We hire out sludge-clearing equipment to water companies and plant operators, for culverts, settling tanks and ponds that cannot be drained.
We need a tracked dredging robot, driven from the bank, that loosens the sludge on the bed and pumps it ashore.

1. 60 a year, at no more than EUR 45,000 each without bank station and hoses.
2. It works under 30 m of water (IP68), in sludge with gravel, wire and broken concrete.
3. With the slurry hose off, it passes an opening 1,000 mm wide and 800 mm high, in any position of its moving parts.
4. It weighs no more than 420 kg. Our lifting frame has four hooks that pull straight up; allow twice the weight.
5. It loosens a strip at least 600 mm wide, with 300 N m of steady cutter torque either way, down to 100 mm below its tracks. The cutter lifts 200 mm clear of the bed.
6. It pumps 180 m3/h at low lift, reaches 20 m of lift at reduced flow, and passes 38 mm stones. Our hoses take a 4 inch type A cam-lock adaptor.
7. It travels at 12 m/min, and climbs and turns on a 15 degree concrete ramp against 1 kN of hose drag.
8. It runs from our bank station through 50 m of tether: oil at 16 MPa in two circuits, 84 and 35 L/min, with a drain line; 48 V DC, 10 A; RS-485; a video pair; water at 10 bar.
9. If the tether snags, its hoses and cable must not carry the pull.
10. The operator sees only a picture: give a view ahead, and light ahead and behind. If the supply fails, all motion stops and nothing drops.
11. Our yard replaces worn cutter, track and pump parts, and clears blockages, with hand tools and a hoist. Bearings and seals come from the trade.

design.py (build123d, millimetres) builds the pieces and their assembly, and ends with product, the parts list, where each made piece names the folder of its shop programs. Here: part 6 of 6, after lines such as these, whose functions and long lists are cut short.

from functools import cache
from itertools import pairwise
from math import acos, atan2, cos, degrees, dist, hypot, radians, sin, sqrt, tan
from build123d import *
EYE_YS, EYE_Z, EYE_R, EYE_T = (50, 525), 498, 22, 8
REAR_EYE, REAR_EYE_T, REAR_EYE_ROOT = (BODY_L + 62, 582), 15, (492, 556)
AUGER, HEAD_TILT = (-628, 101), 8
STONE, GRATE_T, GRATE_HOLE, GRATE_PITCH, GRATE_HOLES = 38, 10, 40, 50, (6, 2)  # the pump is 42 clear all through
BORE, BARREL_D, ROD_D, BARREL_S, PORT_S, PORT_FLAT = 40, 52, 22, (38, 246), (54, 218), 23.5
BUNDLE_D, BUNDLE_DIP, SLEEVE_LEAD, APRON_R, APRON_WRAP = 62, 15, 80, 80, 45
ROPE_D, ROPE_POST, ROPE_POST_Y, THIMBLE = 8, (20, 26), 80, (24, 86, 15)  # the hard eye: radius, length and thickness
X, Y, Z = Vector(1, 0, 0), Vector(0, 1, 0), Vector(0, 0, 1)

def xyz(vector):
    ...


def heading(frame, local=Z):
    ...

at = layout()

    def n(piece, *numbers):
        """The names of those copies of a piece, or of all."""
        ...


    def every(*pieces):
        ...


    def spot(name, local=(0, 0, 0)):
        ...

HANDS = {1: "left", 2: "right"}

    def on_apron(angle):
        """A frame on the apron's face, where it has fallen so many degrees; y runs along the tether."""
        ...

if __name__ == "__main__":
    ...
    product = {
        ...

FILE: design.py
        "spec": {
            "grams": 420000,
            "volts": 48,
            "ip": 68,  # to 30 m
            "loads": [
                *[{"in": name, "bar": 160} for name in every("Barrel", "Manifold")],
                {"in": "Volute-1", "bar": 3},
                {"joint": "auger", "newton_metres": 450},
                *[{"on": name, "newtons": 2300, "way": xyz(Z), "at": spot(name, (0, 12, EYE_T / 2))} for name in n("Lifting eye")],  # twice the weight, on four legs
                {"on": "Rear eye-1", "newtons": 4500, "way": xyz((X + Y).normalized()), "at": spot("Rear eye-1", (12, 0, REAR_EYE_T / 2))},  # hauled back with locked tracks, 45 deg to one side
                {"on": "Rope post-1", "newtons": 5600, "way": xyz(heading(at["Rope post"][0], Y)), "at": spot("Rope eye-1", (0, -ROPE_POST[0] / 2, THIMBLE[2] / 2))},  # both tracks pull against a snagged tether
                {"on": "Tether apron-1", "newtons": 4300, "way": xyz(-heading(on_apron(APRON_WRAP / 2))), "at": xyz(on_apron(APRON_WRAP / 2).position)},  # the same pull, 45 deg downward
            ],
            "flows": [
                *[{"of": "oil", "bar": 160, "in": spot(f"Banjo-{2 * k}", (0, 0, -8)), "out": spot(f"Barrel-{k}", (0, 15, PORT_S[1] - 10)), "bore": 5} for k in HANDS],
                {"of": "slurry", "bar": 3, "in": [0, AUGER[0] + 90, AUGER[1]], "out": spot("Outlet coupling-1", Z * 90), "bore": STONE},
                {"of": "water", "bar": 10, "in": spot("Inlet socket-1", Z * 3), "out": spot("Nozzle socket-1", Z * 3), "bore": 5},
            ],
        },
    }
